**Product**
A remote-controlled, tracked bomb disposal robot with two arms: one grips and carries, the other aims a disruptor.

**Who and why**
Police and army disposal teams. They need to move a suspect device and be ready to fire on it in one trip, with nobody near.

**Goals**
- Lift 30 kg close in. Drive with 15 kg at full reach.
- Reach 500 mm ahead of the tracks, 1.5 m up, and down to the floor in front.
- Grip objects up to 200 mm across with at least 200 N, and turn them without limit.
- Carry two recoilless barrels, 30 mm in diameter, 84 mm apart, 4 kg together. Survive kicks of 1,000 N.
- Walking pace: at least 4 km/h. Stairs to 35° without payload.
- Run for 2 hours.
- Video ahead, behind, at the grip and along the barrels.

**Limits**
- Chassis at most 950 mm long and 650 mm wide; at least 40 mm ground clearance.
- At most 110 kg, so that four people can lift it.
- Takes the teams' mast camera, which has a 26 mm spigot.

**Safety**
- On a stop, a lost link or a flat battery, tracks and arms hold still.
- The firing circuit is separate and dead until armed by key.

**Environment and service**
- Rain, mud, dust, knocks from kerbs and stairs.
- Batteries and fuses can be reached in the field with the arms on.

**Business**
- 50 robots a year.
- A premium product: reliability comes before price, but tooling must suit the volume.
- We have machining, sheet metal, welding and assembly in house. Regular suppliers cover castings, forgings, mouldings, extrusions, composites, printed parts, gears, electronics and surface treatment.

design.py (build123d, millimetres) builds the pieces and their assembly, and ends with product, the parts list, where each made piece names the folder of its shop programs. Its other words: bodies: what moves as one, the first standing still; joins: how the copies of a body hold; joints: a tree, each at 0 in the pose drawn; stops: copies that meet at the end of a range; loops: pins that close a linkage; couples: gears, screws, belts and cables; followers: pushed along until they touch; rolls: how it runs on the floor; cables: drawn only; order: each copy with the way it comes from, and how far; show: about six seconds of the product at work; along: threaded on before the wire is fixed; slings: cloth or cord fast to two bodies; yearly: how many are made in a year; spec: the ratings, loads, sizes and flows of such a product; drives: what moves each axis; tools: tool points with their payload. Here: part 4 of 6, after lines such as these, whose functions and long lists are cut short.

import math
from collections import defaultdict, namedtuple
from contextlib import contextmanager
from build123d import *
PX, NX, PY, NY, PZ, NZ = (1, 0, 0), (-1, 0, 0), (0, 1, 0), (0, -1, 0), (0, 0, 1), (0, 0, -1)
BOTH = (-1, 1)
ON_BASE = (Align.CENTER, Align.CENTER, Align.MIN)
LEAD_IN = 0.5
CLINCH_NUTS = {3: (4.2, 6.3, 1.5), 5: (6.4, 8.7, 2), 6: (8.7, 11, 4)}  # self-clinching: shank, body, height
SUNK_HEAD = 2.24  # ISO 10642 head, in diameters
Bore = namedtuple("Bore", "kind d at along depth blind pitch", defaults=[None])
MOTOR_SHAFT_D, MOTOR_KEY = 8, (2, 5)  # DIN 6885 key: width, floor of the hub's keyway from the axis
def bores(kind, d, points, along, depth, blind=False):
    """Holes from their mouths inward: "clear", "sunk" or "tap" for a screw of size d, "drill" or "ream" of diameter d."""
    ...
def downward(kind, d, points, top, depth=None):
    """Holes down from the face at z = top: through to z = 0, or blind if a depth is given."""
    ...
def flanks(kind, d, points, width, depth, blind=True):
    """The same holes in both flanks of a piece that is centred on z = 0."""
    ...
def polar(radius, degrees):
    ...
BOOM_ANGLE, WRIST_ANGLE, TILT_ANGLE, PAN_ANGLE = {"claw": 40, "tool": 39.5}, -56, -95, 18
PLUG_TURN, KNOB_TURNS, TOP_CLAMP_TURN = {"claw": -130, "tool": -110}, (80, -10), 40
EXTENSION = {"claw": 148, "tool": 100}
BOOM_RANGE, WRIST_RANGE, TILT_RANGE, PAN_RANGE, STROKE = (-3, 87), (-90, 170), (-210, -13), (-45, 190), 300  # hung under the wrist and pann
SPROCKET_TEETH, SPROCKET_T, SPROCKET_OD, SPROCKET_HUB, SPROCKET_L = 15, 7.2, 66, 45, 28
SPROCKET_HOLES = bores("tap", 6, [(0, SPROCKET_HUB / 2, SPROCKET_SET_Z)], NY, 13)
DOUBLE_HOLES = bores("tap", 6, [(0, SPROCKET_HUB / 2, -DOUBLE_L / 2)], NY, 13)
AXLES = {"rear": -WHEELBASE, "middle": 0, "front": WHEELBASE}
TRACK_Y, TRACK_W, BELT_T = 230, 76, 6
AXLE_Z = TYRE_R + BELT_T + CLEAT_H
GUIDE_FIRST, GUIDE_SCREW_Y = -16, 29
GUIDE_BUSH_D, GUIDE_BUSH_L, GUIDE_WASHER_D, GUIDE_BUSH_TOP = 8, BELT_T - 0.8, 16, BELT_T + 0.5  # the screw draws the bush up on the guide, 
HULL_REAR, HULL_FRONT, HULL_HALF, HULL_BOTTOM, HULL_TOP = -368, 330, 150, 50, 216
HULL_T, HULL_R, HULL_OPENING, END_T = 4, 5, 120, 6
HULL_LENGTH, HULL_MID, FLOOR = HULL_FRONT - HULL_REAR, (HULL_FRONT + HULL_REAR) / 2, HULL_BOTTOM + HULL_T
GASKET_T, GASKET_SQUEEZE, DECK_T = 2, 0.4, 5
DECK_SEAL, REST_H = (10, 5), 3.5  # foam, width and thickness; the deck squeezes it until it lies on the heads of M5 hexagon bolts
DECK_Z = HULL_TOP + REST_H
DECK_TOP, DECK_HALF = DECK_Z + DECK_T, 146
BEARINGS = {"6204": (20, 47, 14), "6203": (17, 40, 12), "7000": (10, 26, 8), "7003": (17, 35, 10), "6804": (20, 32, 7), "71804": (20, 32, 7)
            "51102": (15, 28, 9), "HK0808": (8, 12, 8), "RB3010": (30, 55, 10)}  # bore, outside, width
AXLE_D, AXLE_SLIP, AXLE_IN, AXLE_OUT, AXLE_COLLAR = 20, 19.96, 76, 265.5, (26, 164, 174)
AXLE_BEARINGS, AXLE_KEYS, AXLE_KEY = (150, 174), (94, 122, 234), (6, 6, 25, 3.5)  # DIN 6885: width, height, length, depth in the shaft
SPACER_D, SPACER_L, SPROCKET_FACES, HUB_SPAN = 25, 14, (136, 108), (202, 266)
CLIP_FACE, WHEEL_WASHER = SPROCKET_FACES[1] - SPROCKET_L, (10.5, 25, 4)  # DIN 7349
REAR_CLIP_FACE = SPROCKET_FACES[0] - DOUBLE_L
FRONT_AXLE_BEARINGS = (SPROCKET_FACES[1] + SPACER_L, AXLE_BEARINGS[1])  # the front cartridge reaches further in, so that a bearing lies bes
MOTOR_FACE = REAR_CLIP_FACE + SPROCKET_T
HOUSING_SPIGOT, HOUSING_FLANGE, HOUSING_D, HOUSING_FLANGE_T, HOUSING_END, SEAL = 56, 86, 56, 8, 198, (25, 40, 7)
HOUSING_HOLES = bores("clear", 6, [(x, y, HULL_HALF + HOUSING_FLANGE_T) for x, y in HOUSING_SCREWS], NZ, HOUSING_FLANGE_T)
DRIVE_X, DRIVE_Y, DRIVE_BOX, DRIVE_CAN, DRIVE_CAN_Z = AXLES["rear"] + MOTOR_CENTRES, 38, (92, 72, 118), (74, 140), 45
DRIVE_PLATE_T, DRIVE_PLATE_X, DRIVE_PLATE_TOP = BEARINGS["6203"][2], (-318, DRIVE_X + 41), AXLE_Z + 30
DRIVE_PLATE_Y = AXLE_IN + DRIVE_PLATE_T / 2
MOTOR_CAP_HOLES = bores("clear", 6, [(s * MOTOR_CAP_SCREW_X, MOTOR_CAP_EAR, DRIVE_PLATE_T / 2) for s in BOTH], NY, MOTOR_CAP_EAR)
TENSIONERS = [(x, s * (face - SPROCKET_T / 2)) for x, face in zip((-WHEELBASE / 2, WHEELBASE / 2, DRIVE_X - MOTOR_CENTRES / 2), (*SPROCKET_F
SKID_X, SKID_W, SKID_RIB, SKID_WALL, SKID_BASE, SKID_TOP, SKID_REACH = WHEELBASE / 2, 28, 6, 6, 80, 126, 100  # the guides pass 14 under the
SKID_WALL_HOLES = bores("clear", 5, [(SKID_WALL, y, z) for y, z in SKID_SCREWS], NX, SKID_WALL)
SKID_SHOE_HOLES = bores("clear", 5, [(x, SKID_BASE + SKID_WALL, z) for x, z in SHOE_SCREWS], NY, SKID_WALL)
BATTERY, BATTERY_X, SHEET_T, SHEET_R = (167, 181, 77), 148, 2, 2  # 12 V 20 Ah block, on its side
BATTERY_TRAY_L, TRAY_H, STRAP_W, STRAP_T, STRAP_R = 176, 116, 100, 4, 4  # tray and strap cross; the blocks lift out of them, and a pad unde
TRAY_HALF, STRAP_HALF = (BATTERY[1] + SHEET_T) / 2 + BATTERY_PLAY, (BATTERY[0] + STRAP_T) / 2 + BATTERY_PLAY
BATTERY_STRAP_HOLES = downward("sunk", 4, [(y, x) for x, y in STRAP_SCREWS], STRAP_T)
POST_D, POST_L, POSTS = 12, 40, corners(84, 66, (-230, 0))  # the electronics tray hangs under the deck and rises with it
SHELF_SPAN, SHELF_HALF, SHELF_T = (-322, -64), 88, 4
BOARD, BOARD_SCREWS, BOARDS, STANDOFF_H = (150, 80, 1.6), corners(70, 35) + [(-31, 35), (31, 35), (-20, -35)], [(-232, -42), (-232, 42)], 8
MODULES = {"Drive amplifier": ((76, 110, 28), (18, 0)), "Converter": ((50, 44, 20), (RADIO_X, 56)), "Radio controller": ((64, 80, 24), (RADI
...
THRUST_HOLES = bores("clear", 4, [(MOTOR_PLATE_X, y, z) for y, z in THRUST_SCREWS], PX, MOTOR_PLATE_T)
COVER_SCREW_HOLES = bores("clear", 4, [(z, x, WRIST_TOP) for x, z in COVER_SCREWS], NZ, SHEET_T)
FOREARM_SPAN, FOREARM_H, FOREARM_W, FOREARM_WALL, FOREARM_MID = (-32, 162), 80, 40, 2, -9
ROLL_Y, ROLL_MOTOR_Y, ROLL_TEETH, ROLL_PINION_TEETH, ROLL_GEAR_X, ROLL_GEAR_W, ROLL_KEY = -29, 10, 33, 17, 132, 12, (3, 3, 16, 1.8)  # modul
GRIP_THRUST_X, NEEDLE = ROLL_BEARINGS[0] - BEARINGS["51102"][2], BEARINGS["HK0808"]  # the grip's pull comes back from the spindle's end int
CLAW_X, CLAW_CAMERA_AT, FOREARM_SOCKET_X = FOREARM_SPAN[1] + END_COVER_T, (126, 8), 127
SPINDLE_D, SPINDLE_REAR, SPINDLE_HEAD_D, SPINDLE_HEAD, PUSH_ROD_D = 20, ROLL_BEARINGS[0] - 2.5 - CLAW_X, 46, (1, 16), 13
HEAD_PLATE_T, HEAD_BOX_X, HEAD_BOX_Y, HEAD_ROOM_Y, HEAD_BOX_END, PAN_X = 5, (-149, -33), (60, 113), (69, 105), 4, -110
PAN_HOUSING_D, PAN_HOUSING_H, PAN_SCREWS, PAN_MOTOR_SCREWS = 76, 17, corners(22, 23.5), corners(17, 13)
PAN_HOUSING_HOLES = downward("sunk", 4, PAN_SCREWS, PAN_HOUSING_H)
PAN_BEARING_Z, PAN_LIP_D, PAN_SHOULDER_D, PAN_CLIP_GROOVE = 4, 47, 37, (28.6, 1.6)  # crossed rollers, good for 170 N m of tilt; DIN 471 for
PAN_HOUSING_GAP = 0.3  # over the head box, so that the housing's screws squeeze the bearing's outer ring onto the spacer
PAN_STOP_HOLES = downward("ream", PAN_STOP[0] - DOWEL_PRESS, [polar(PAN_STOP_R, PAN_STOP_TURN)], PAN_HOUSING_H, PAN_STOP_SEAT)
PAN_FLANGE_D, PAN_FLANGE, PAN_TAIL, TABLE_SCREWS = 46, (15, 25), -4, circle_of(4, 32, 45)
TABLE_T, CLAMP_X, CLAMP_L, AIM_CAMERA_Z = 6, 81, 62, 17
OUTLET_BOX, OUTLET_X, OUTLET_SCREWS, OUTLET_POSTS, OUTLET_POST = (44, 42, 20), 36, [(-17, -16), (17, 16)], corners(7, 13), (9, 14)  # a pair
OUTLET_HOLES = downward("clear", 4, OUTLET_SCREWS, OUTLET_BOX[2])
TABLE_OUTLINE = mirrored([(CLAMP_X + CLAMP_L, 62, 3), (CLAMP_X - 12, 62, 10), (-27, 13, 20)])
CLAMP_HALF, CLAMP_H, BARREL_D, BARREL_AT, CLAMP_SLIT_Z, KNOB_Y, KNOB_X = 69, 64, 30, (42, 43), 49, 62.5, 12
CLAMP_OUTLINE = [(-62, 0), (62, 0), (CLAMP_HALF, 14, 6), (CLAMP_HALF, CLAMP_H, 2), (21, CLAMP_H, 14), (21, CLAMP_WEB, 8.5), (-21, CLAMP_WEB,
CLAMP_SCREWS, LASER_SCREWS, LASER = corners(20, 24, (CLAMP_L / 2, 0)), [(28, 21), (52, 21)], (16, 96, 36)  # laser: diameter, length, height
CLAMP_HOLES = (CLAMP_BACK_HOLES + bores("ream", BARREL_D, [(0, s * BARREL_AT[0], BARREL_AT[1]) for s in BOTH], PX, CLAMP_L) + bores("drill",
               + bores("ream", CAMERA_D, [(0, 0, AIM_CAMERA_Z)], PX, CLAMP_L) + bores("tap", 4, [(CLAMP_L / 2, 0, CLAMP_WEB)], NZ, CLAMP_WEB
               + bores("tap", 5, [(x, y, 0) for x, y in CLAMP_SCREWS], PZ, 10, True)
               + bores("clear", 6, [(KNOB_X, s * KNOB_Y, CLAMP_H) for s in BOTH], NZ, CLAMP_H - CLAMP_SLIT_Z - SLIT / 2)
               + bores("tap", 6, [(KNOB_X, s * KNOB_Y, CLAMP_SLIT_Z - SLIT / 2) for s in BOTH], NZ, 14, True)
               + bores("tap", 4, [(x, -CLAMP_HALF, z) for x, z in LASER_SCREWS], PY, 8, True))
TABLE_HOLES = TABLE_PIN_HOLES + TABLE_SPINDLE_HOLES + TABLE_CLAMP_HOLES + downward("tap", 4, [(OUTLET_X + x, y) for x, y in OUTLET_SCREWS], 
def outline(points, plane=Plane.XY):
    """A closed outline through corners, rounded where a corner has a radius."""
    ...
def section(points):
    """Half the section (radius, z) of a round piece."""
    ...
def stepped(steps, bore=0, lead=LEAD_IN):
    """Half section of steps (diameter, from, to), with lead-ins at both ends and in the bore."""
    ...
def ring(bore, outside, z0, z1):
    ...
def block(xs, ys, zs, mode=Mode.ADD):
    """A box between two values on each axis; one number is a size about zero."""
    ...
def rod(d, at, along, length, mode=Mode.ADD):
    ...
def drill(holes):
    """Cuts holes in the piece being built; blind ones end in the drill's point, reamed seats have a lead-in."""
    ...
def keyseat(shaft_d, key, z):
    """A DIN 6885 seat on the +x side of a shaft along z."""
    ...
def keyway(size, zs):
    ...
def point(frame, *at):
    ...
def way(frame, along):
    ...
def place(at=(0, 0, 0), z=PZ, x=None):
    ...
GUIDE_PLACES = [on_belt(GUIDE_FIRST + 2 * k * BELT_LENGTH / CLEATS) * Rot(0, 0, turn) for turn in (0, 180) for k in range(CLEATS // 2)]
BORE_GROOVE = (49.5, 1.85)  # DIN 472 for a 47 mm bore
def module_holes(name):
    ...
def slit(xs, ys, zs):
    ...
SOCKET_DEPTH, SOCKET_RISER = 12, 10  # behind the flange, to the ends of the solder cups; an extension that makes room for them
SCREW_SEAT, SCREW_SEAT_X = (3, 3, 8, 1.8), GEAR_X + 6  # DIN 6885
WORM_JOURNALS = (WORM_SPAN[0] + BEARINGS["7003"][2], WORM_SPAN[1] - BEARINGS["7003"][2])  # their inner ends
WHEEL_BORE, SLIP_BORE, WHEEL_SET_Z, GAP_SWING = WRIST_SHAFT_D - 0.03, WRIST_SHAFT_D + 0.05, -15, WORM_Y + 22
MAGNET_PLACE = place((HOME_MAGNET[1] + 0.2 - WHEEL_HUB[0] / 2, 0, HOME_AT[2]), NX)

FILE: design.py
PAN_SEAT_R, PAN_SEAT_H = BEARINGS["RB3010"][1] / 2, PAN_BEARING_Z + BEARINGS["RB3010"][2]
PAN_HOUSING_SECTION = (stepped([(PAN_HOUSING_D, PAN_HOUSING_GAP, PAN_HOUSING_H)])[:-2]
                       + [(PAN_LIP_D / 2, PAN_HOUSING_H), (PAN_LIP_D / 2, PAN_SEAT_H), (PAN_SEAT_R, PAN_SEAT_H), (PAN_SEAT_R, PAN_HOUSING_GAP + LEAD_IN), (PAN_SEAT_R + LEAD_IN, PAN_HOUSING_GAP)])
PAN_SPACER_SECTION = stepped([(2 * PAN_SEAT_R - 0.1, 0, PAN_BEARING_Z)], PAN_LIP_D, 0.3)


def make_pan_spacer():
    with BuildPart() as spacer:
        revolve(section(PAN_SPACER_SECTION), Axis.Z)
    return spacer.part


def make_pan_housing():
    with BuildPart() as housing:
        revolve(section(PAN_HOUSING_SECTION), Axis.Z)
        drill(PAN_HOUSING_HOLES + PAN_STOP_HOLES)
    return housing.part


PAN_SPINDLE_SECTION = stepped([(SPINDLE_D, PAN_TAIL, 0.5), (BEARINGS["RB3010"][0] + 0.01, 0.5, PAN_SEAT_H), (PAN_SHOULDER_D, PAN_SEAT_H, PAN_FLANGE[0]), (PAN_FLANGE_D, *PAN_FLANGE)])
PAN_CLIP_SPAN = (PAN_BEARING_Z - PAN_CLIP_GROOVE[1], PAN_BEARING_Z)
PAN_SPINDLE_HOLES = (bores("ream", MOTOR_SHAFT_D + 0.03, [(0, 0, PAN_TAIL)], PZ, PAN_FLANGE[1] - PAN_TAIL)
                     + bores("tap", 4, [(x, y, PAN_FLANGE[1]) for x, y in TABLE_SCREWS], NZ, 7.5, True))


def make_pan_spindle():
    with BuildPart() as spindle:
        revolve(section(PAN_SPINDLE_SECTION), Axis.Z)
        revolve(ring(PAN_CLIP_GROOVE[0], PAN_SHOULDER_D, *PAN_CLIP_SPAN), Axis.Z, mode=Mode.SUBTRACT)
        drill(PAN_SPINDLE_HOLES)
        keyway(MOTOR_KEY, (PAN_TAIL, PAN_FLANGE[1]))
    return spindle.part


def make_pan_table():
    with BuildPart() as table:
        extrude(outline(TABLE_OUTLINE), TABLE_T)
        drill(TABLE_HOLES)
    return table.part

def make_barrel_clamp():
    with BuildPart() as clamp:
        extrude(outline(CLAMP_OUTLINE, Plane.YZ), CLAMP_L)
        for s in BOTH:
            slit((0, CLAMP_L), (s * BARREL_AT[0], s * CLAMP_HALF), (CLAMP_SLIT_Z - SLIT / 2, CLAMP_SLIT_Z + SLIT / 2))
        drill(CLAMP_HOLES)
    return clamp.part


def make_outlet_box():
    with BuildPart() as box:
        Box(*OUTLET_BOX, align=ON_BASE)
        fillet(box.edges().filter_by(Axis.Z), 3)
        for x, y in OUTLET_POSTS:
            rod(OUTLET_POST[0], (x, y, OUTLET_BOX[2]), PZ, OUTLET_POST[1])
        drill(OUTLET_HOLES + OUTLET_SOCKET_HOLES)
    return box.part


OUTLET_SOCKET_HOLES, KNOB_THREAD = [Bore("tap", SLIM_SOCKET[0], (-OUTLET_BOX[0] / 2, 0, OUTLET_BOX[2] / 2), PX, SLIM_SOCKET[1], False, SLIM_PITCH)], 28


def make_clamp_knob():
    with BuildPart() as knob:
        block(38, 13, (13, 24))
        fillet(knob.edges(), 2.5)
        revolve(section(stepped([(6, -KNOB_THREAD, 0), (12, 0, 14)])), Axis.Z)
    return knob.part


LASER_HOLES = downward("clear", 4, LASER_SCREWS, 3)


def make_laser_sight():
    d, length, height = LASER
    with BuildPart() as laser:
        block((20, 60), (15, height + 4), (0, 3))
        rod(d - 3, (18, height, d / 2), PX, length - 20)
        rod(d, (18 + length, height, d / 2), NX, 22)
        drill(LASER_HOLES)
    return laser.part


# ======== Standard parts

BUTTON_HEADS = {3: (5.7, 1.65, 2), 4: (7.6, 2.2, 2.5), 5: (9.5, 2.75, 3), 6: (10.5, 3.3, 4), 8: (14, 4.4, 5)}  # ISO 7380: diameter, height, key
CAP_HEADS = {4: (7, 4, 3), 5: (8.5, 5, 4), 6: (10, 6, 5)}  # ISO 4762
HEX_HEADS, NUTS = {5: (8, REST_H), 10: (16, 6.4)}, {4: (7, 3.2), 6: (10, 5.2)}  # ISO 4017 and ISO 4032: across flats, height
CIRCLIPS = {30: (28.6, 1.5, 5, 3.5, 2, 5, 5), 20: (19, 1.2, 4, 2.6, 2, 4, 3.6), 10: (9.6, 1, 3.3, 1.8, 1.5, 3, 2.4)}


def key_socket(key, top):
    with BuildSketch(Plane.XY.offset(top)) as socket:
        RegularPolygon(key / 2, 6, major_radius=False)
    return socket.sketch


def shank(d, length):
    return [(0, -length), (0.4 * d, -length), (d / 2, 0.1 * d - length)]


def make_button_screw(d, length):
    head, high, key = BUTTON_HEADS[d]
    with BuildPart() as screw:
        with BuildSketch(Plane.XZ):
            with BuildLine():
                Polyline((0.65 * key, high), (0, high), *shank(d, length), (d / 2, 0), (head / 2, 0), (head / 2, 0.15 * high))
                RadiusArc((0.65 * key, high), (head / 2, 0.15 * high), 0.6 * head)
            make_face()
        revolve(axis=Axis.Z)
        extrude(key_socket(key, high), -0.7 * high, mode=Mode.SUBTRACT)
    return screw.part


def make_cap_screw(d, length):
    head, high, key = CAP_HEADS[d]
    with BuildPart() as screw:
        revolve(section(stepped([(d, -length, 0), (head, 0, high)], lead=0.4)), Axis.Z)
        extrude(key_socket(key, high), -0.6 * high, mode=Mode.SUBTRACT)
    return screw.part


def make_sunk_screw(d, length):
    with BuildPart() as screw:
        revolve(section([*shank(d, length), (d / 2, (1 - SUNK_HEAD) * d / 2), (SUNK_HEAD * d / 2, 0), (0, 0)]), Axis.Z)
        extrude(key_socket(BUTTON_HEADS[d][2], 0), -0.4 * d, mode=Mode.SUBTRACT)
    return screw.part


def make_hex_bolt(d, length):
    with BuildPart() as bolt:
        extrude(key_socket(HEX_HEADS[d][0], 0), HEX_HEADS[d][1])
        revolve(section([*shank(d, length), (d / 2, 0), (0, 0)]), Axis.Z)
    return bolt.part


def make_set_screw(d, length):
    with BuildPart() as screw:
        revolve(section([*shank(d, length), (d / 2, 0), (0, 0)]), Axis.Z)
        extrude(key_socket(d / 2, 0), -d / 2, mode=Mode.SUBTRACT)
    return screw.part


def make_shoulder_screw(d, length, thread, thread_length):
    with BuildPart() as screw:
        revolve(section(stepped([(thread, -length - thread_length, -length), (d - 0.02, -length, 0), (1.6 * d, 0, 0.7 * d)])), Axis.Z)
        extrude(key_socket(d / 2, 0.7 * d), -0.4 * d, mode=Mode.SUBTRACT)
    return screw.part


def make_washer(bore, outside, thickness):
    with BuildPart() as washer:
        revolve(ring(bore, outside, 0, thickness), Axis.Z)
    return washer.part


def make_nut(d):
    with BuildPart() as nut:
        extrude(key_socket(NUTS[d][0], 0), NUTS[d][1])
        revolve(section(stepped([(1.16 * NUTS[d][0], 0, NUTS[d][1])], lead=0.07 * NUTS[d][0])), Axis.Z, mode=Mode.INTERSECT)
        Hole(d / 2)
    return nut.part


def make_clinch_nut(d):
    neck, body, high = CLINCH_NUTS[d]
    with BuildPart() as nut:
        Cylinder(body / 2, high, align=ON_BASE)
        rod(neck, (0, 0, 0), NZ, 0.9)
        Hole(d / 2)
    return nut.part


def make_shaft_circlip(groove, thickness, lug, back, hole, lug_width, gap):
    """DIN 471, sprung into its groove."""
    inner, across = groove / 2, (gap + lug_width) / 2
    with BuildPart() as clip:
        with BuildSketch() as flat:
            with Locations((0, 0.2 * back)):
                Circle(inner + 0.8 * back)
            with Locations(*((s * across, -0.6 * inner) for s in BOTH)):
                Rectangle(lug_width, inner + lug, align=(Align.CENTER, Align.MAX))
            Circle(inner + lug, mode=Mode.INTERSECT)
            Circle(inner, mode=Mode.SUBTRACT)
            Rectangle(gap, inner + 2 * lug, align=(Align.CENTER, Align.MAX), mode=Mode.SUBTRACT)
            fillet(flat.vertices(), 0.15 * back)
            with Locations(*((s * across, -math.sqrt((inner + lug - hole) ** 2 - across ** 2)) for s in BOTH)):
                Circle(hole / 2, mode=Mode.SUBTRACT)
        extrude(amount=thickness)
    return clip.part


def make_bore_circlip():
    outer, back, gap, hole = BORE_GROOVE[0] / 2, 4.4, 7.3, 2.5  # DIN 472
    eyes = [polar(outer - 3.9, -90 + s * 17) for s in BOTH]
    with BuildPart() as clip:
        with BuildSketch():
            Circle(outer)
            with Locations((0, -0.2 * back)):
                Circle(outer - 0.8 * back, mode=Mode.SUBTRACT)
            with Locations(*eyes):
                Circle(hole + 0.2)
                Circle(hole / 2, mode=Mode.SUBTRACT)
            Rectangle(gap, 2 * outer, align=(Align.CENTER, Align.MAX), mode=Mode.SUBTRACT)
        extrude(amount=-1.75)
    return clip.part


def make_shaft_seal():
    bore, outside, width = SEAL
    with BuildPart() as seal:
        revolve(section([(outside / 2, 0), (outside / 2, width), (bore / 2 + 1, width), (bore / 2 - 0.1, 2), (bore / 2 + 2, 1), (bore / 2 + 3, width - 2), (outside / 2 - 2, width - 2), (outside / 2 - 2, 0)]), Axis.Z)
    return seal.part


def make_dowel(d, length):
    with BuildPart() as dowel:  # ISO 2338 m6
        revolve(section(stepped([(d + 0.01, 0, length)], lead=0.4)), Axis.Z)
    return dowel.part


def make_hollow_dowel():
    bore, outside, length = HOLLOW_DOWEL
    with BuildPart() as sleeve:
        revolve(section(stepped([(outside + 0.01, -length, 0)], bore, 0.2)), Axis.Z)
    return sleeve.part


def make_key(shaft_d, key):
    with BuildPart() as bar:
        extrude(keyseat(shaft_d, key, 0), key[1])
    return bar.part


def make_bearing_ring(number, outer):
    bore, outside, width = BEARINGS[number]
    race = bore + 0.32 * (outside - bore)
    with BuildPart() as bearing:
        revolve(section(stepped([(outside if outer else race, 0, width)], race + 0.1 if outer else bore, 0.3)), Axis.Z)
        for z in (0, width - 0.3) * outer:  # the seals stand back from the faces
            rod(bore + 0.68 * (outside - bore), (0, 0, z), PZ, 0.3, Mode.SUBTRACT)
        if number.startswith("7"):  # the balls of an angular contact bearing, which keep its rings together, as one bead
            with Locations((0, 0, width / 2)):
                Torus(race / 2, width / 5 + 0.05 * outer, mode=Mode.SUBTRACT if outer else Mode.ADD)
    return bearing.part


THRUST_BALL_BEARING_BORE = 15  # bore of the shaft washer
THRUST_BALL_BEARING_OD = 28  # outside diameter of the housing washer
THRUST_BALL_BEARING_H = 9  # height
THRUST_BALL_BEARING_HB = 16  # bore of the housing washer, clear of the shaft
THRUST_BALL_BEARING_R = 0.3  # smallest corner radius of the washers
THRUST_BALL_BEARING_BALL = 4.762  # ball diameter
THRUST_BALL_BEARING_N = 12  # balls


def thrust_ball_bearing_helper(bore, outside):
    with BuildPart() as washer:
        Cylinder(outside / 2, (THRUST_BALL_BEARING_H - 0.55 * THRUST_BALL_BEARING_BALL) / 2, align=(Align.CENTER, Align.CENTER, Align.MIN))
        Cylinder(bore / 2, THRUST_BALL_BEARING_H, mode=Mode.SUBTRACT)
        fillet(washer.edges().filter_by(GeomType.CIRCLE).group_by(Axis.Z)[0], THRUST_BALL_BEARING_R)
        with Locations((0, 0, THRUST_BALL_BEARING_H / 2 + 0.02 * THRUST_BALL_BEARING_BALL - 0.02)):
            Torus((THRUST_BALL_BEARING_BORE + THRUST_BALL_BEARING_OD) / 4, 0.52 * THRUST_BALL_BEARING_BALL, mode=Mode.SUBTRACT)  # the groove that the balls run in
    return washer.part


def make_thrust_ball_bearing_housing_washer():
    return thrust_ball_bearing_helper(THRUST_BALL_BEARING_HB, THRUST_BALL_BEARING_OD)


def make_thrust_ball_bearing_balls():
    with BuildPart() as balls:
        Cylinder((THRUST_BALL_BEARING_BORE + THRUST_BALL_BEARING_OD) / 4 + 0.58 * THRUST_BALL_BEARING_BALL, 0.35 * THRUST_BALL_BEARING_BALL)  # the cage
        Cylinder((THRUST_BALL_BEARING_BORE + THRUST_BALL_BEARING_OD) / 4 - 0.58 * THRUST_BALL_BEARING_BALL, THRUST_BALL_BEARING_H, mode=Mode.SUBTRACT)
        with PolarLocations((THRUST_BALL_BEARING_BORE + THRUST_BALL_BEARING_OD) / 4, THRUST_BALL_BEARING_N):
            Sphere(THRUST_BALL_BEARING_BALL / 2)
    return Pos(0, 0, THRUST_BALL_BEARING_H / 2) * balls.part


def make_thrust_ball_bearing_shaft_washer():
    return Location((0, 0, THRUST_BALL_BEARING_H), (180, 0, 0)) * thrust_ball_bearing_helper(THRUST_BALL_BEARING_BORE, THRUST_BALL_BEARING_OD - 0.2)


NEEDLE_BEARING_BORE = 8  # shaft diameter, inside the needles
NEEDLE_BEARING_OD = 12  # outside diameter, once pressed in
NEEDLE_BEARING_L = 8  # width
NEEDLE_BEARING_NEEDLE = 1.5  # needle diameter
NEEDLE_BEARING_N = 15  # needles
NEEDLE_BEARING_WALL = 0.5  # cup wall


def make_needle_bearing_cup():
    with BuildPart() as cup:
        Cylinder(NEEDLE_BEARING_OD / 2, NEEDLE_BEARING_L)
        fillet(cup.edges().filter_by(GeomType.CIRCLE), 0.8 * NEEDLE_BEARING_WALL)  # drawn and rolled over
        Cylinder(NEEDLE_BEARING_OD / 2 - NEEDLE_BEARING_WALL, NEEDLE_BEARING_L - 2 * NEEDLE_BEARING_WALL, mode=Mode.SUBTRACT)
        Cylinder(NEEDLE_BEARING_BORE / 2 + 0.2 * NEEDLE_BEARING_NEEDLE, NEEDLE_BEARING_L, mode=Mode.SUBTRACT)  # the lips keep the cage in
    return Pos(0, 0, NEEDLE_BEARING_L / 2) * cup.part


def make_needle_bearing_needles():
    middle, room = (NEEDLE_BEARING_BORE + NEEDLE_BEARING_NEEDLE) / 2, NEEDLE_BEARING_L - 2 * NEEDLE_BEARING_WALL
    with BuildPart() as needles:
        Cylinder(middle + 0.25 * NEEDLE_BEARING_NEEDLE, room - 0.2)  # the cage
        Cylinder(middle - 0.2 * NEEDLE_BEARING_NEEDLE, room, mode=Mode.SUBTRACT)
        with PolarLocations(middle, NEEDLE_BEARING_N):
            Cylinder(NEEDLE_BEARING_NEEDLE / 2 - 0.01, room - 0.4 * NEEDLE_BEARING_NEEDLE - 0.6)
    return Pos(0, 0, NEEDLE_BEARING_L / 2) * needles.part


# ======== Where each copy sits, what it moves with, and the order in which it goes in
# Every screw in metal goes in with medium-strength threadlocker, which hand tools undo and which seals the tapped holes through floor and deck.

PLACES, BODIES, STEPS = defaultdict(list), defaultdict(list), [[]]
JOINS, JOINTS, COUPLES, LOOPS, DRIVES, STOPS, SLINGS, FOLLOWERS = [], [], [], [], [], [], [], []
WORLD, FLIP = Location(), Rot(180, 0, 0)
SIDES = {"right": -1, "left": 1}
ARMS = {"claw": -1, "tool": 1}
DRIVE_HANDS = {-1: "Drive gearmotor", 1: "Left drive gearmotor"}


def copy(piece, body, at, **joins):
    """One more copy of a piece; press="Pin-1" and the like join it to others."""
    PLACES[piece].append(at)
    name = f"{piece}-{len(PLACES[piece])}"
    BODIES[body].append(name)
    for kind, others in joins.items():
        JOINS.extend([name, other, kind] for other in ([others] if isinstance(others, str) else others))
    return name


def put(names, along=None, travel=0, **how):
    STEPS[-1].append({"put": names, **({"from": along, "travel": travel} if along else {}), **how})
    return names


def fit(piece, body, at, side=None, travel=60, **joins):
    """A copy that comes in from one of its own sides."""
    return put([copy(piece, body, at, **joins)], side and way(at, side), travel)[0]


def mouth(frame, hole, x=None):
    return frame * place(hole.at, tuple(-v for v in hole.along), x)


def screw(kind, length, body, frame, holes, **joins):
    for along in dict.fromkeys(hole.along for hole in holes):
        seats = [(hole.d, mouth(frame, hole)) for hole in holes if hole.along == along]
        put([copy(f"{kind} M{d}x{length}", body, seat, **joins) for d, seat in seats], way(seats[0][1], PZ), length + 4)


@contextmanager
def bench(name, along, travel):
    """A group that is built aside and then put in."""
    STEPS.append([])
    yield
    steps = STEPS.pop()
    STEPS[-1].append({"group": name, "steps": steps})
    put(["@" + name], along, travel)


def bearing(number, at, side, travel, shaft, housing):
    """Both rings; shaft and housing are each a body, and the copy that the ring is pressed on or in."""
    rings = [copy(f"Bearing {number} {which} ring", body, at, press=seat) for which, (body, *seat) in (("inner", shaft), ("outer", housing))]
    return put(rings, way(at, side), travel)


def needle_bearing(seat, housing):
    at = seat * Pos(0, 0, -NEEDLE[2] - 0.2)
    put([copy("Needle bearing cup", "forearm", at, press=housing), copy("Needle bearing needles", "forearm", at)], way(seat, PZ), 15)


def joint(name, on, frame, span=None, kind="hinge", moves=None, axis=PZ, **words):
    JOINTS.append({"name": name, "type": kind, "on": on, "moves": moves or name, "at": point(frame, 0, 0, 0), "axis": way(frame, axis), **({"range": span} if span else {}), **words})


def about(span, posed):
    return [span[0] - posed, span[1] - posed]


def gearmotor(name, body, rotor, at, travel, turn=0):
    return put([copy(name, body, at), copy(name + " shaft", rotor, at * Rot(0, 0, turn))], way(at, NZ), travel)


def plug_in(body, at, socket="Panel socket", plug="Angled plug"):
    fit(socket, body, at, PZ, 16)
    fit(plug, body, at, PZ, 12)
    return at


def bumper(body, at):
    fit("Bumper", body, at, PZ, 20)
    fit("Button screw M6x12", body, at * Pos(0, 0, BUMPER_SEAT), PZ, 26)


def cable_clip(piece, size, body, at, travel=15):
    fit(piece, body, at, PZ, travel)
    fit(f"Button screw {size}", body, at * Pos(0, 0, 3), PZ, 14)


def camera(body, at):
    with bench(f"{body} camera", way(at, PZ), 20):
        fit("Camera housing", body, at)
        fit("Camera", body, at * place((CAMERA_L / 2, 0, CAMERA_BOX[2] / 2), PX), PZ)
        fit("Set screw M4x4", body, at * Pos(0, 0, (CAMERA_BOX[2] + CAMERA_D) / 2 + 3.98), PZ, 10)
    screw("Cap screw", 45 if body == "forearm" else 40, body, at, CAMERA_BOX_SCREW_HOLES)
    return at * place((-CAMERA_L / 2, 0, CAMERA_BOX[2] / 2), NX)


def module(name, body, frame, **joins):
    at = frame * Pos(*MODULES[name][1], 0)
    put([copy(name, body, at)], path=[(0, 0, 10), (0, -at.position.Y / 8, 0), (0, 0, 190)])  # round the chains
    screw("Button screw", 6, body, at, module_holes(name), **joins)


def slot_nuts(side, seats):
    """T-nuts under screws on a rail's face; they were slid in from the rail's end."""
    RAIL_NUTS[side].extend(copy("Slot nut", "deck", place(point(seat, 0, 0, 0), way(seat, PZ), PX)) for seat in seats)


RAIL_NUTS, FOOT_PINS = {s: [] for s in BOTH}, {}
PORTS = {}  # where cables end or are held
FRONT_FRAME, REAR_FRAME = place((HULL_FRONT - END_T, 0, 0), PX, PZ), place((HULL_REAR + END_T, 0, 0), NX, PZ)
TUB, FRONT, REAR = "Hull tub-1", "Front plate-1", "Rear plate-1"
SHELF_FRAME, LID_FRAME = Pos(0, 0, DECK_Z - POST_L - SHELF_T), Pos(BOX_X, 0, DECK_TOP + BOX[2] + GASKET_T - GASKET_SQUEEZE)
BOARD_FRAMES = {arm: SHELF_FRAME * Pos(x, y, SHELF_T + STANDOFF_H) * Rot(0, 0, 180 * (y > 0)) for arm, (x, y) in zip(ARMS, BOARDS)}
BATTERY_FRAMES = [Pos(BATTERY_X, 0, FLOOR + SHEET_T + STRAP_T + k * BATTERY[2]) for k in range(2)]
DECK_FRAME, HINGES = Pos(0, 0, DECK_Z), {s: place((HINGE_X, s * ARM_Y, HINGE_Z), NY, PX) for s in BOTH}
SHOULDERS = {arm: place((SHOULDER_X, s * ARM_Y, SHOULDER_Z), NY, PX) for arm, s in ARMS.items()}
UPRIGHTS = {arm: {k: frame * Rot(0, 90 - 90 * k, 0) * Pos(0, 0, -UPRIGHT_GAP / 2 - UPRIGHT_T) for k in BOTH} for arm, frame in SHOULDERS.items()}
BOOMS = {arm: frame * Rot(0, 0, BOOM_ANGLE[arm]) for arm, frame in SHOULDERS.items()}
WRISTS = {arm: frame * Pos(WRIST_HOME + EXTENSION[arm], WRIST_Y, 0) for arm, frame in BOOMS.items()}
HUBS = {"claw": WRISTS["claw"] * Rot(0, 0, WRIST_ANGLE), "tool": WRISTS["tool"] * Rot(0, 0, TILT_ANGLE)}
FOREARM_FRAME = HUBS["claw"] * Pos(0, 0, -(WRIST_SHAFT_L + FOREARM_W) / 2)
CLAW_FRAME = FOREARM_FRAME * Pos(CLAW_X, ROLL_Y, 0)
PAN_BASE = HUBS["tool"] * place((PAN_X, HEAD_BOX_Y[1], 0), PY, PX)
PAN_FRAME = PAN_BASE * Rot(0, 0, PAN_ANGLE)
CLAMP_FRAME = PAN_FRAME * Pos(CLAMP_X, 0, PAN_FLANGE[1] + TABLE_T)


def assemble_hull():
    fit("Hull tub", "hull", WORLD)
    for d, holes in TUB_NUTS.items():
        for along in dict.fromkeys(hole.along for hole in holes):
            seats = [mouth(WORLD, hole) for hole in holes if hole.along == along]
            put([copy(f"Clinch nut M{d}", "hull", seat, press=TUB) for seat in seats], way(seats[0], PZ), 10)
    fit("Front plate", "hull", FRONT_FRAME, PZ, 30, weld=TUB)  # TIG, all round
    fit("Rear plate", "hull", REAR_FRAME, PZ, 30, weld=TUB)
    for at in HINGES.values():
        fit("Hinge lug", "hull", at * Pos(0, 0, -LUG_T / 2), NX, 20, weld=REAR)
    handle = Pos(HULL_FRONT, 0, HANDLE_Z - HANDLE_T / 2)
    fit("Handle", "hull", handle, PX, 20)
    put([copy("Button screw M6x16", "hull", mouth(FRONT_FRAME, hole), glue=FRONT) for hole in FRONT_HANDLE_HOLES], path=[(-24, 0, 0), (0, 0, 100)])
    for hole in HANDLE_EYE_HOLES:
        fit("Tow eye", "hull", mouth(handle, hole, PY), PZ, 20)
    for hole in REAR_EYE_HOLES:
        fit("Tow eye", "hull", mouth(REAR_FRAME, hole, PX), PZ, 20, glue=REAR)
    put([copy("Nut M6", "hull", REAR_FRAME * Pos(*at, 0) * FLIP) for at in REAR_EYES], path=[(12, 0, 0), (0, 0, 70)])
    fit("Camera", "hull", FRONT_FRAME * Pos(FRONT_CAMERA_Z, 0, END_T), PZ, glue=FRONT)  # bedded in sealant
    switch, charge = (REAR_FRAME * Pos(*at, END_T) for at in (SWITCH_AT, CHARGE_AT))
    fit("Key switch", "hull", switch, PZ, 50, glue=REAR)
    put([copy("Key switch nut", "hull", switch)], path=[(SWITCH_DEPTH, 0, 0), (0, -40, 0), (0, 0, 150)])
    for x, y in TENSIONERS:
        put([copy("Chain tensioner", "hull", Pos(x, y, FLOOR))], path=[(0, -y / 2, 0), (0, 0, 200)])
    screw("Sealing screw", 12, "hull", WORLD, TUB_TENSIONER_HOLES)
    for x, y in FLOOR_CLIPS:
        cable_clip("Floor cable clip", "M3x6", "hull", place((x, y, FLOOR), PZ, (0, -y, 0)), 200)
    fit("Vent plug", "hull", REAR_FRAME * Pos(*VENT_AT, END_T), PZ, 15, glue=REAR)
    fit("Panel socket", "hull", charge, PZ, 15, glue=REAR)
    fit("Socket cap", "hull", charge, PZ, 15)
    for s in BOTH:
        for k in BOTH:
            skid = place((k * SKID_X, s * HULL_HALF, 0), (s, 0, 0), (0, s, 0))
            fit("Skid bracket", "hull", skid, PX, 20)
            screw("Cap screw", 12, "hull", skid, SKID_WALL_HOLES)
            fit("Skid shoe", "hull", skid * place((TRACK_Y - HULL_HALF, 0, 0), PX, NZ), NY, 15)
            screw("Cap screw", 20, "hull", skid, SKID_SHOE_HOLES)


def sprocket(body, axle, face, piece="Sprocket", holes=SPROCKET_HOLES):
    at = axle * Pos(0, 0, face)
    name = fit(piece, body, at, PZ if "motor" in body else NZ, 64)
    seat = at * place((0, AXLE_D / 2 + 12, holes[0].at[2]), PY)
    from_under_flange = [way(at, (0, 0, -25)), (0, 0, 120)] * (holes is DOUBLE_HOLES)
    put([copy("Set screw M6x12", body, seat, glue=name)], path=[way(seat, (0, 0, 26)), *from_under_flange])
    return name


def axle_frames(s):
    """Neighbours lie an odd number of half pitches apart, so their keys point opposite ways."""
    return {name: place((x, 0, AXLE_Z), (0, s, 0), (0, 0, s if name in ("middle", "motor") else -s)) for name, x in {**AXLES, "motor": DRIVE_X}.items()}


def assemble_drive(side):
    s = SIDES[side]
    axles = axle_frames(s)
    bodies = {name: f"{side} {name}" + " wheel" * (name != "motor") for name in axles}

    def chain(rear, front, face, wheels, driver):
        at = place(point(axles[rear], 0, 0, face - SPROCKET_T / 2), (0, -s if rear == "middle" else s, 0), PX)
        name = put([copy("Motor chain" if front == "motor" else "Axle chain", "hull", at)], in_place="opened")[0]
        follower = front if driver == rear else rear
        COUPLES.append({"follows": bodies[follower], "drive": bodies[driver], "between": [wheels[follower], wheels[driver]], "belt": name})

    shafts = {}
    for name in AXLES:
        at, body, seats = axles[name], bodies[name], FRONT_AXLE_BEARINGS if name == "front" else AXLE_BEARINGS
        with bench(body + " cartridge", (0, s, 0), 90):
            housing = fit("Front axle housing" if name == "front" else "Axle housing", "hull", at, glue=TUB)
            with bench(body + " axle", (0, -s, 0), 160):
                axle = shafts[name] = fit({"rear": "Rear axle", "middle": "Axle", "front": "Front axle"}[name], body, at)
                for z, end in zip(seats, (NZ, PZ)):
                    bearing("6204", at * Pos(0, 0, z), end, 100, (body, axle), ("hull",))
            fit("Bore circlip", "hull", at * Pos(0, 0, seats[0]), NZ, 85)
            fit("Shaft seal", "hull", at * Pos(0, 0, HOUSING_END - SEAL[2] - 1), PZ, 85, press=housing)
            fit("Axle spacer", body, at * Pos(0, 0, HUB_SPAN[0] - SPACER_L), PZ, 85)
            fit("Axle spacer", body, at * Pos(0, 0, seats[0] - SPACER_L), NZ, 85)
            put([copy("Axle key", body, at * Pos(0, 0, z)) for z in {"rear": AXLE_KEYS[1:], "middle": AXLE_KEYS, "front": AXLE_KEYS[::2]}[name]], way(at, PX), 12)
        screw("Button screw", 16, "hull", at, HOUSING_HOLES, glue=housing)
    outer_face, inner_face = SPROCKET_FACES
    double = sprocket(bodies["rear"], axles["rear"], outer_face, "Double sprocket", DOUBLE_HOLES)
    chain("rear", "middle", outer_face, {"rear": double, "middle": sprocket(bodies["middle"], axles["middle"], outer_face)}, "rear")
    inner = {name: sprocket(bodies[name], axles[name], inner_face) for name in ("middle", "front")}
    put([copy("Circlip 20", bodies[name], axles[name] * Pos(0, 0, REAR_CLIP_FACE if name == "rear" else CLIP_FACE) * FLIP, snap=shafts[name]) for name in AXLES], (0, -s, 0), 32)
    bearing("6203", axles["rear"] * Pos(0, 0, AXLE_IN), NZ, 15, (bodies["rear"], shafts["rear"]), ("hull",))  # its outer ring floats
    plate = place((0, s * DRIVE_PLATE_Y + DRIVE_PLATE_T / 2, 0), NY, PX)
    put([copy("Drive plate", "hull", plate)], path=[(0, -15 * s, 0), (0, 0, 200)])
    screw("Sealing screw", 16, "hull", WORLD, TUB_PLATE_HOLES[s])
    with bench(side + " gearmotor", PZ, 200):
        motor = put([copy(DRIVE_HANDS[s], "hull", Pos(DRIVE_X, s * DRIVE_Y, FLOOR)), copy("Drive shaft", bodies["motor"], axles["motor"])])
        pinion = sprocket(bodies["motor"], axles["motor"], MOTOR_FACE)
    cap = plate * Pos(DRIVE_X, AXLE_Z, 0)
    fit("Motor cap", "hull", cap, PY, 90)
    screw("Cap screw", 30, "hull", cap, MOTOR_CAP_HOLES)
    screw("Sealing screw", 20, "hull", WORLD, TUB_MOTOR_HOLES[s])
    chain("rear", "motor", MOTOR_FACE, {"rear": double, "motor": pinion}, "motor")
    chain("middle", "front", inner_face, inner, "middle")
    for name, at in axles.items():
        joint(bodies[name], "hull", at * Pos(0, 0, DRIVE_Y if name == "motor" else AXLE_COLLAR[1]), axis=(0, 0, s))
    DRIVES.append({"joint": bodies["motor"], "by": motor, "rated": 40, "peak": 80, "speed": 640, "brake": True})


def assemble_electrics():
    arming = REAR_FRAME * Pos(*ARMING_AT, END_T)
    fit("Arming switch", "hull", arming, PZ, 50, glue=REAR)
    put([copy("Arming switch nut", "hull", arming)], path=[(SWITCH_DEPTH, 0, 0), (0, 0, 90)])
    for name in FLOOR_MODULES:
        module(name, "hull", Pos(0, 0, FLOOR))
    with bench("battery tray", PZ, 200):
        tray = fit("Battery tray", "hull", Pos(BATTERY_X, 0, FLOOR))
        for s in BOTH:
            fit("Battery liner", "hull", place((BATTERY_X, s * (TRAY_HALF - SHEET_T / 2), BATTERY_FRAMES[1].position.Z), (0, -s, 0), PX), PZ, 20, glue=tray)  # self-adhesive
    strap = Pos(BATTERY_X, 0, FLOOR + SHEET_T) * Rot(0, 0, 90)
    with bench("battery strap", PZ, 200):
        hoop = fit("Battery strap", "hull", strap)
        for s in BOTH:
            fit("Battery liner", "hull", strap * place((0, s * (STRAP_HALF - STRAP_T / 2), STRAP_T + BATTERY[2]), (0, -s, 0), PX), PZ, 20, glue=hoop)
    screw("Sunk screw", 10, "hull", strap, BATTERY_STRAP_HOLES)
    fit("Battery", "hull", BATTERY_FRAMES[1], PZ, 200, rests=fit("Battery", "hull", BATTERY_FRAMES[0], PZ, 200, rests=hoop))

def assemble_electronics():
    with bench("electronics", NZ, 50):
        fit("Electronics tray", "deck", SHELF_FRAME)
        put([copy("Tray post", "deck", Pos(x, y, DECK_Z - POST_L / 2)) for x, y in POSTS], PZ, 20)
        screw("Button screw", 12, "deck", SHELF_FRAME, SHELF_POST_HOLES)
        for at in BOARD_FRAMES.values():
            put([copy("Standoff", "deck", at * Pos(x, y, -STANDOFF_H)) for x, y in BOARD_SCREWS], PZ, 60)
            fit("Arm board", "deck", at, PZ)
            screw("Button screw", 6, "deck", at, [hole._replace(d=3) for hole in BOARD_HOLES])
        for name in SHELF_MODULES:
            module(name, "deck", SHELF_FRAME * Pos(0, 0, SHELF_T))
    screw("Sealing screw", 12, "deck", DECK_FRAME, DECK_POST_HOLES)


def assemble_track(side):
    s, tyres = SIDES[side], {}
    for name in AXLES:
        body, at = f"{side} {name} wheel", axle_frames(s)[name]
        tyres[name] = put([copy(part, body, at * Pos(0, 0, TRACK_Y)) for part in ("Rim", "Tyre")], (0, s, 0), 90)[1]
        fit("Wheel washer", body, at * Pos(0, 0, HUB_SPAN[1]), PZ, 10)
        fit("Hex bolt M10x20", body, at * Pos(0, 0, HUB_SPAN[1] + WHEEL_WASHER[2]), PZ, 30, glue=BODIES[body][0])
    track = Pos(0, s * TRACK_Y, AXLE_Z) * Rot(0, 90 + 90 * s, 0)
    with bench(f"{side} track", (0, s, 0), 100):  # over the flat tyres, which are then inflated
        belt = put([copy("Track", "hull", track, overmould=fit("Track carcass", "hull", track))], in_place="poured")[0]
    for at in GUIDE_PLACES:
        seat = track * at
        by_pin = math.dist(point(seat, 0, TRACK_W / 2, 0), (FOOT_X, s * (ARM_Y + ACTUATOR_Z), RAIL_TOP)) < 45
        guide = put([copy("Track guide", "hull", seat)], path=[way(seat, move) for move in ([(0, 8, 0), (45, 0, 0), (0, 12, 0)] if by_pin else [(0, 15, 0)])])
        fit("Guide bush", "hull", seat * Pos(0, GUIDE_SCREW_Y, 0), PZ, 10)
        fit("Sunk screw M4x10", "hull", seat * Pos(0, GUIDE_SCREW_Y, GUIDE_BUSH_TOP), PZ, 14, glue=guide)
    COUPLES.append({"follows": f"{side} front wheel", "drive": f"{side} rear wheel", "between": [tyres["front"], tyres["rear"]], "belt": belt})


def assemble_arm_mount(arm):
    s = ARMS[arm]
    saddle, rest = (Pos(x, s * ARM_Y, RAIL_TOP) for x in (FOOT_X, REST_X))
    with bench(f"{arm} saddle", PZ, 40):
        holder = fit("Saddle", "deck", saddle)
        FOOT_PINS[arm] = {k: fit("Foot pin", "deck", mouth(saddle, hole), PZ, 20, press=holder) for k, hole in zip(BOTH, SADDLE_PIN_HOLES)}
    slot_nuts(s, [rest] + [mouth(saddle * Pos(0, 0, -SADDLE_T), hole) for hole in SADDLE_RAIL_HOLES])
    screw("Button screw", 20, "deck", saddle, SADDLE_RAIL_HOLES)
    bumper("deck", rest)
    for k, at in UPRIGHTS[arm].items():
        fit("Upright", "deck", at, NZ, 10)
        slot_nuts(s, [mouth(at * Pos(0, 0, UPRIGHT_FOOT_T), hole) for hole in UPRIGHT_FOOT_HOLES])
        rear, *others = UPRIGHT_FOOT_HOLES[::k]
        screw("Button screw", 30, "deck", at, others if k == s else UPRIGHT_FOOT_HOLES)
        if k == s:
            fit("Side bumper", "deck", mouth(at, rear), PZ, 20)
            screw("Button screw", 35, "deck", at * Pos(0, 0, -BUMPER_SEAT), [rear])


def assemble_stay():
    head, foot = place((STAY_DECK_X, STAY_BRACKET_Y, DECK_Z), NZ, NX), place((HULL_FRONT - END_T, STAY_BRACKET_Y, STAY_FRONT_Z), NX, PZ)
    at = place(STAY_FOOT, STAY_HEAD - STAY_FOOT, Vector(PY).cross(STAY_HEAD - STAY_FOOT))
    with bench("stay", NZ, 40):
        parts = put([copy("Stay tube", "stay", at), copy("Stay bar", "stay bar", at)])
        for body, bracket in (("deck", head), ("hull", foot)):
            fit("Stay pin", body, mouth(bracket, STAY_PIN_HOLES[0]) * Pos(0, 0, STAY_PIN[1]), PZ, 22, glue=fit("Stay bracket", body, bracket, PY, 10))
    screw("Sealing screw", 12, "deck", DECK_FRAME, DECK_STAY_HOLES)
    unlatched = {f"{side} latch {part}": swing for side in SIDES for part, swing in (("lever", LATCH_SWING), ("bail", BAIL_SWING))}
    joint("deck", "hull", HINGES[-1], DECK_RANGE, after=unlatched, holds_by=parts)
    joint("stay", "hull", at, axis=PY)
    joint("stay bar", "stay", at, (0, STAY_OPEN - STAY_SHUT), "slide")
    LOOPS.append({"between": ["stay bar", "deck"], "at": tuple(STAY_HEAD), "axis": PY})
    STOPS.append({"joint": "deck", "at": DECK_RANGE[1], "between": ["Hinge fork-1", "Hinge lug-1"]})


def assemble_latch(side):
    at, lever, bail = FRONT_FRAME * Pos(LATCH_Z, -SIDES[side] * ARM_Y, END_T), f"{side} latch lever", f"{side} latch bail"
    keeper = fit("Latch keeper", "deck", at, PZ, 20)
    screw("Sunk screw", 20, "deck", at, KEEPER_HOLES)
    base, handle, wire = put([copy("Deck latch", "hull", at), copy("Latch lever", lever, at), copy("Latch bail", bail, at)], path=[(0, 0, 4), (30, 0, 0)])
    screw("Button screw", 8, "hull", at, LATCH_HOLES, glue=FRONT)
    joint(lever, "hull", at * Pos(LATCH_PIVOT[0], 0, LATCH_PIVOT[1]), (0, LATCH_SWING), axis=PY, holds_by=[handle, base])
    joint(bail, lever, at * Pos(BAIL_PIVOT[0], 0, BAIL_PIVOT[1]), (0, BAIL_SWING), axis=NY, holds_by="hand")
    FOLLOWERS.append({"joint": bail, "between": [wire, keeper], "toward": -1})


def assemble_deck():
    """With both latches open the deck swings up, arms and all, and the stay holds it: batteries, fuses and chains lie open, and no lead is unplugged."""
    deck, box = DECK_FRAME, Pos(BOX_X, 0, DECK_TOP)
    fit("Deck gasket", "hull", Pos(0, 0, HULL_TOP), PZ, 20, glue=TUB)  # self-adhesive
    screw("Hex bolt", 8, "hull", WORLD, TUB_REST_HOLES)
    with bench("deck", PZ, 80):
        plate = fit("Deck", "deck", deck)
        for s in BOTH:
            fit("Rail", "deck", Pos(0, s * ARM_Y, RAIL_Z), PZ, 20)
            put(RAIL_NUTS[s], PX, HULL_LENGTH + 20)
            slot_nuts(s, [mouth(Pos(0, 0, DECK_TOP), hole) for hole in DECK_RAIL_HOLES[s]])
            screw("Sealing screw", 12, "deck", deck, DECK_RAIL_HOLES[s])
            fit("Hinge fork", "deck", HINGES[s], NX, 20)
            screw("Black sunk screw", 20, "deck", HINGES[s], FORK_RAIL_HOLES)
        for x, y in DECK_CLIPS:
            cable_clip("Floor cable clip", "M3x6", "deck", place((x, y, DECK_Z), NZ, (0, -y, 0)))
        fit("Battery pad", "deck", place((BATTERY_X, 0, DECK_Z), NZ, PX), PZ, 20, glue=plate)  # self-adhesive
        for piece in ("Mast socket", "Socket cap"):
            fit(piece, "deck", Pos(*MAST_SOCKET_AT, DECK_TOP), PZ, 15)
        for arm in ARMS:
            assemble_arm_mount(arm)
        screw("Sunk sealing screw", 16, "deck", deck, DECK_SOLE_HOLES)
        fit("Mast foot", "deck", Pos(MAST_X, 0, DECK_TOP), PZ, 20)
        screw("Sealing screw", 12, "deck", deck, DECK_MAST_HOLES)
        fit("Deck patch", "deck", Pos(*DECK_PATCH_AT, DECK_TOP), PZ, 20, glue=plate)  # self-adhesive
        fit("Entry gasket", "deck", Pos(ENTRY_X, 0, DECK_TOP), PZ, 20)
        entry = Pos(ENTRY_X, 0, DECK_TOP + GASKET_T - GASKET_SQUEEZE)
        fit("Cable entry", "deck", entry, PZ, 20)
        screw("Black screw", 12, "deck", entry, ENTRY_HOLES)
        assemble_electronics()
        assemble_stay()
    for at in HINGES.values():
        fit("Hinge pin", "deck", mouth(at, FORK_PIN_HOLES[0]), PZ, 32)
    screw("Sealing screw", 12, "hull", FRONT_FRAME, FRONT_STAY_HOLES)
    straps = {s: box * place((0, s * BOX[1] / 2, RAIL / 2), (0, s, 0), PX) for s in BOTH}
    with bench("deck box", PZ, 60):
        case = fit("Deck box", "deck", box)
        module("Firing module", "deck", box * Pos(0, 0, BOX_FLOOR), glue=case)
        for lead, hole in zip(("Arming", "Firing"), BOX_SOCKET_HOLES):
            PORTS[lead] = plug_in("deck", mouth(box, hole), f"{lead} socket", f"{lead} plug")
        fit("Lid gasket", "deck", box * Pos(0, 0, BOX[2]), PZ, 20)
        with bench("deck box lid", PZ, 20):
            lid = fit("Deck box lid", "deck", LID_FRAME)
            stub = LID_FRAME * Pos(*STUB_AT, LID_T)
            put([copy("Box aerial base", "deck", stub, glue=lid), copy("Box aerial", "deck", stub)], PZ, 15)
            fit("Nut M4", "deck", LID_FRAME * Pos(*STUB_AT, 0) * FLIP, PZ, 10)
        screw("Button screw", 10, "deck", LID_FRAME, LID_SCREW_HOLES)
        for at in straps.values():
            fit("Box strap", "deck", at, PZ, 10)
            screw("Black sunk screw", 10, "deck", at, STRAP_BOX_HOLES, glue=case)
    for s, at in straps.items():
        inside = at * Pos(0, 0, BOX_STRAP[2]) * FLIP
        slot_nuts(s, [mouth(inside * Pos(0, 0, -BOX_STRAP[2]), hole) for hole in STRAP_RAIL_HOLES])
        screw("Button screw", 10, "deck", inside, STRAP_RAIL_HOLES)
    for side in SIDES:
        assemble_latch(side)


def assemble_boom(arm):
    at, boom, slide, spindle, rotor = BOOMS[arm], f"{arm} boom", f"{arm} slide", f"{arm} lead screw", f"{arm} telescope motor"
    plates = [at * Pos(0, 0, BOOM / 2), at * Pos(0, 0, -ROOT_W / 2)]
    tube = fit("Boom tube", boom, at)
    roots = [fit("Root plate", boom, plate, side, 20, weld=tube) for plate, side in zip(plates, (PZ, NZ))]  # TIG fillets
    web = at * Pos(*WEB_FOOT, 0) * Rot(0, 0, WEB_LEAN) * place(z=PX, x=PY)
    fit("Lever web", boom, web, PX, 70, weld=roots)
    screw_axis, motor_axis = at * place(z=PX, x=NY), at * place((BOOM_SPAN[0], TELESCOPE_MOTOR_Y, 0), NX, NY)
    mesh = 180 / PINION_TEETH
    with bench(f"{arm} screw drive", way(at, NX), 440):
        fit("Bearing plate", boom, at)
        with bench(spindle, way(at, PX), 45):
            lead_screw = fit("Lead screw", spindle, screw_axis)
            for k in (1, 2):
                bearing("7000", screw_axis * Pos(0, 0, BOOM_SPAN[0] - k * BEARINGS["7000"][2]), NZ, 40, (spindle, lead_screw), (boom,))
            fit("Lead screw key", spindle, screw_axis * Pos(0, 0, SCREW_SEAT_X), PX, 12)
        retainer = screw_axis * Pos(0, 0, BOOM_SPAN[0])
        back_stop = fit("Bearing retainer", boom, retainer, PZ, 360)
        screw("Sunk screw", 8, boom, retainer, RETAINER_HOLES)
        motor = gearmotor("Telescope gearmotor", boom, rotor, motor_axis, 40, -mesh)
        screw("Sunk screw", 25, boom, at, TELESCOPE_MOTOR_HOLES)
        gear = fit("Telescope gear", spindle, screw_axis * Pos(0, 0, GEAR_X), NZ, 20)
        fit("Lock nut", spindle, screw_axis * Pos(0, 0, GEAR_X) * FLIP, PZ, 10, glue=lead_screw)
        pinion = fit("Telescope pinion", rotor, screw_axis * Pos(-TELESCOPE_MOTOR_Y, 0, GEAR_X - 0.5) * Rot(0, 0, mesh), NZ, 20, glue=motor[1])  # keyed, with retaining compound
    screw("Button screw", 10, boom, at, flanks("clear", 4, ROOT_SCREWS, ROOT_W, PLATE_T))
    pivot = fit("Pivot block", boom, at, NX, 70)
    screw("Black screw", 12, boom, at, flanks("clear", 4, PIVOT_SCREWS, ROOT_W, PLATE_T))
    for side, root in zip((WORLD, FLIP), roots):
        fit("Shoulder bush", boom, at * side * Pos(0, 0, ROOT_W / 2), PZ, 20, press=[root, pivot])
    lever_pin = fit("Lever pin", boom, at * Pos(*LEVER, 0), PZ, 70, press=roots)
    bumper(boom, mouth(at, PIVOT_BUMPER_HOLES[0]))
    cable_clip("Boom cable clip", "M3x6", boom, at * place((BOOM_CLIP_X, -BOOM / 2, BOOM_CLIP_Z), NY, PZ))
    inner = at * Pos(INNER_HOME + EXTENSION[arm], 0, 0)
    with bench(f"{arm} inner boom", way(at, PX), 360):
        inner_tube = fit("Inner tube", slide, inner)
        nut = fit("Lead nut", slide, inner, NX, 40)
        sleeve = fit("Stop sleeve", slide, inner * place((PISTON_L, 0, 0), PX), NZ, 120, press=inner_tube)
        fit("Slide piston", slide, inner, NX, 40)
        for hole in PISTON_HOLES:
            fit("Dowel 5x10", slide, mouth(inner, hole) * Pos(0, 0, -PISTON_PIN[1] - 0.4), PZ, 15, press=inner_tube)
    nose = fit("Nose bush", boom, at, PX, 360)
    screw("Button screw", 10, boom, at, BOOM_NOSE_HOLES)
    joint(f"{arm} shoulder", "deck", at, about(BOOM_RANGE, BOOM_ANGLE[arm]), moves=boom)
    joint(f"{arm} telescope", boom, inner, about((0, STROKE), EXTENSION[arm]), "slide", slide, PX)
    STOPS.extend({"joint": f"{arm} telescope", "at": end - EXTENSION[arm], "between": pair} for end, pair in ((0, [inner_tube, back_stop]), (STROKE, [sleeve, nose])))
    joint(spindle, boom, screw_axis * Pos(0, 0, BOOM_SPAN[0]))
    joint(rotor, boom, motor_axis, axis=NZ)
    COUPLES.append({"follows": spindle, "drive": f"{arm} telescope", "ratio": -360 / SCREW_LEAD, "between": [lead_screw, nut], "unit": True})
    COUPLES.append({"follows": rotor, "drive": spindle, "ratio": -SCREW_GEAR_TEETH / PINION_TEETH, "between": [pinion, gear]})
    DRIVES.append({"joint": f"{arm} telescope", "by": motor, "rated": 1690, "peak": 1970, "speed": 15})  # 3.2 N m, screw 33 % efficient, self-locking; the guides take up to 1480 N
    return lever_pin


def assemble_wrist(arm, name, body, span):
    at, hub, slide, rotor = WRISTS[arm], HUBS[arm], f"{arm} slide", f"{arm} worm"
    hub_angle = WRIST_ANGLE if arm == "claw" else TILT_ANGLE
    worm_turn = (hub_angle - 90) * WHEEL_TEETH % 360
    worm_axis = at * place((0, WORM_Y, 0), PX, NY)
    holder = fit("Tube block", slide, at, PX, 70)
    for hole in TUBE_SLEEVE_HOLES:
        fit("Hollow dowel", slide, mouth(at, hole) * Pos(0, 0, PLATE_T - 0.4), PZ, 10, press=holder)
    cheeks = []
    for side, z in ((FLIP, WRIST_W / 2), (WORLD, -WRIST_W / 2 - PLATE_T)):
        cheeks.append((at * Pos(0, 0, z), at * side * Pos(0, 0, -WRIST_W / 2)))

    def cheek(label, plate, bush):
        with bench(f"{arm} {label} cheek", way(bush, NZ), 25):
            fit("Wrist bush", slide, bush, PZ, 15, press=fit("Cheek", slide, plate))

    cheek("left", *cheeks[1])
    with bench(f"{arm} worm gear", way(at, PZ), 70):
        case = fit("Gear case", slide, at)
        for hole in CASE_DOWEL_HOLES:
            fit("Black dowel 5x12", slide, mouth(at, hole) * Pos(0, 0, -CASE_DOWEL_SEAT), PZ, 15, press=case)
        with bench(f"{arm} wrist shaft", way(at, PZ), 60):
            if arm == "claw":
                shaft = fit("Wrist shaft", body, hub)
                fit("Wrist key", body, hub, PX, 15)
                wheel = collar = fit("Worm wheel", body, hub, PZ, 60, press=shaft)
            else:  # a kick turns the shaft in the wheel
                wheel = fit("Tilt wheel", body, hub)
                shaft = fit("Tilt shaft", body, hub, PZ, 60, press=fit("Tolerance ring", body, hub * Pos(0, 0, SLIP_RING_Z), PZ, 30, press=wheel))
                collar = fit("Home collar", body, hub, PZ, 25)
            fit("Set screw M5x6", body, hub * place((0, WRIST_SHAFT_D / 2 + 6, WHEEL_SET_Z if arm == "claw" else HOME_AT[2]), PY), PZ, 12, glue=collar)
            fit("Home magnet", body, hub * MAGNET_PLACE, PZ, 12, glue=collar)
            for side in (FLIP,) if arm == "claw" else (WORLD, FLIP):
                put([copy(f"{body.capitalize()} dowel", body, hub * side * Pos(x, y, WRIST_SHAFT_L / 2 - HUB_DOWEL_SEAT[body]), press=shaft) for x, y in HUB_DOWELS[body]], way(hub * side, PZ), 15)
        worm = put([copy("Worm", rotor, worm_axis * Rot(0, 0, worm_turn))], way(at, PX), 90, lead=WORM_LEAD, at=point(worm_axis, 0, 0, 0))[0]
        for z, end in ((WORM_SPAN[0], NZ), (WORM_JOURNALS[1], PZ)):
            bearing("7003", worm_axis * Pos(0, 0, z), end, 15, (rotor, worm), (slide,))
        fit("Worm shim", slide, worm_axis * Pos(0, 0, WORM_SPAN[1]), PZ, 10)
        fit("Home switch", slide, at * place(HOME_AT, PX), NZ, 30, glue=case)
        fit("Worm cap", slide, at, PX, 10)
        screw("Black sunk screw", 12, slide, at, CAP_HOLES)
        with bench(f"{arm} wrist motor", way(at, NX), 20):
            fit("Wrist motor plate", slide, at)
            motor = gearmotor("Wrist gearmotor", slide, rotor, worm_axis * Pos(0, 0, MOTOR_PLATE_X), 30, worm_turn)
            screw("Sunk screw", 20, slide, at, WRIST_MOTOR_HOLES)
        screw("Cap screw", 20, slide, at, THRUST_HOLES)
    cheek("right", *cheeks[0])
    outside = WRIST_W + 2 * PLATE_T
    screw("Button screw", 16, slide, at, flanks("clear", 6, TUBE_SCREWS, outside, PLATE_T))
    screw("Button screw", 12, slide, at, flanks("clear", 4, MOTOR_PLATE_SCREWS, outside, PLATE_T))
    screw("Black screw", 12, slide, at, flanks("clear", 4, CASE_SCREWS, outside, PLATE_T))
    fit("Socket extension", slide, at * Pos(*SOCKET_AT, outside / 2), PZ, 10)
    PORTS[slide] = plug_in(slide, at * Pos(*SOCKET_AT, outside / 2 + SOCKET_RISER) * Rot(0, 0, PLUG_TURN[arm]))
    fit("Blanking plug", slide, at * Pos(*SOCKET_AT, -outside / 2) * FLIP, PZ, 10)
    cover = at * place(z=PY, x=PZ)
    with bench(f"{arm} wrist cover", way(cover, NY), 45):
        sheet = fit("Wrist cover", slide, cover)
        for x in (CARRIER_SCREW_X, COVER_BUMPER_X):
            fit("Clinch nut M3", slide, cover * Pos(0, x, CASE_TOP) * FLIP, PZ, 8, press=sheet)
        fit("Cover bumper", slide, cover * Pos(0, COVER_BUMPER_X, WRIST_TOP), PZ, 15)
        fit("Button screw M3x8", slide, cover * Pos(0, COVER_BUMPER_X, WRIST_TOP + BUMPER_SEAT), PZ, 20)
    screw("Black screw", 8, slide, cover, COVER_SCREW_HOLES)
    carrier = fit(f"{arm.capitalize()} cable chain", f"{arm} boom", BOOMS[arm], PY, 20)
    fit("Black screw M3x5", f"{arm} boom", BOOMS[arm] * place((CHAIN_ANCHOR_X, BOOM / 2 + CARRIER_TAB, 0), PY), PZ, 12)
    fit("Black screw M3x6", slide, cover * Pos(0, CARRIER_SCREW_X, WRIST_TOP + CARRIER_TAB), PZ, 12)
    SLINGS.append([carrier, f"{arm} boom", slide])
    joint(name, slide, at, about(span, hub_angle), moves=body)
    joint(rotor, slide, worm_axis)
    COUPLES.append({"follows": rotor, "drive": name, "ratio": WHEEL_TEETH, "between": [worm, wheel]})
    DRIVES.append({"joint": name, "by": motor, "rated": 98, "peak": 124 if arm == "claw" else 110, "speed": 10, "brake": True})  # 14 N m, 24:1; mesh and bushes pass on 30 % when dry, 45 % greased; the tilt's ring slips at its peak
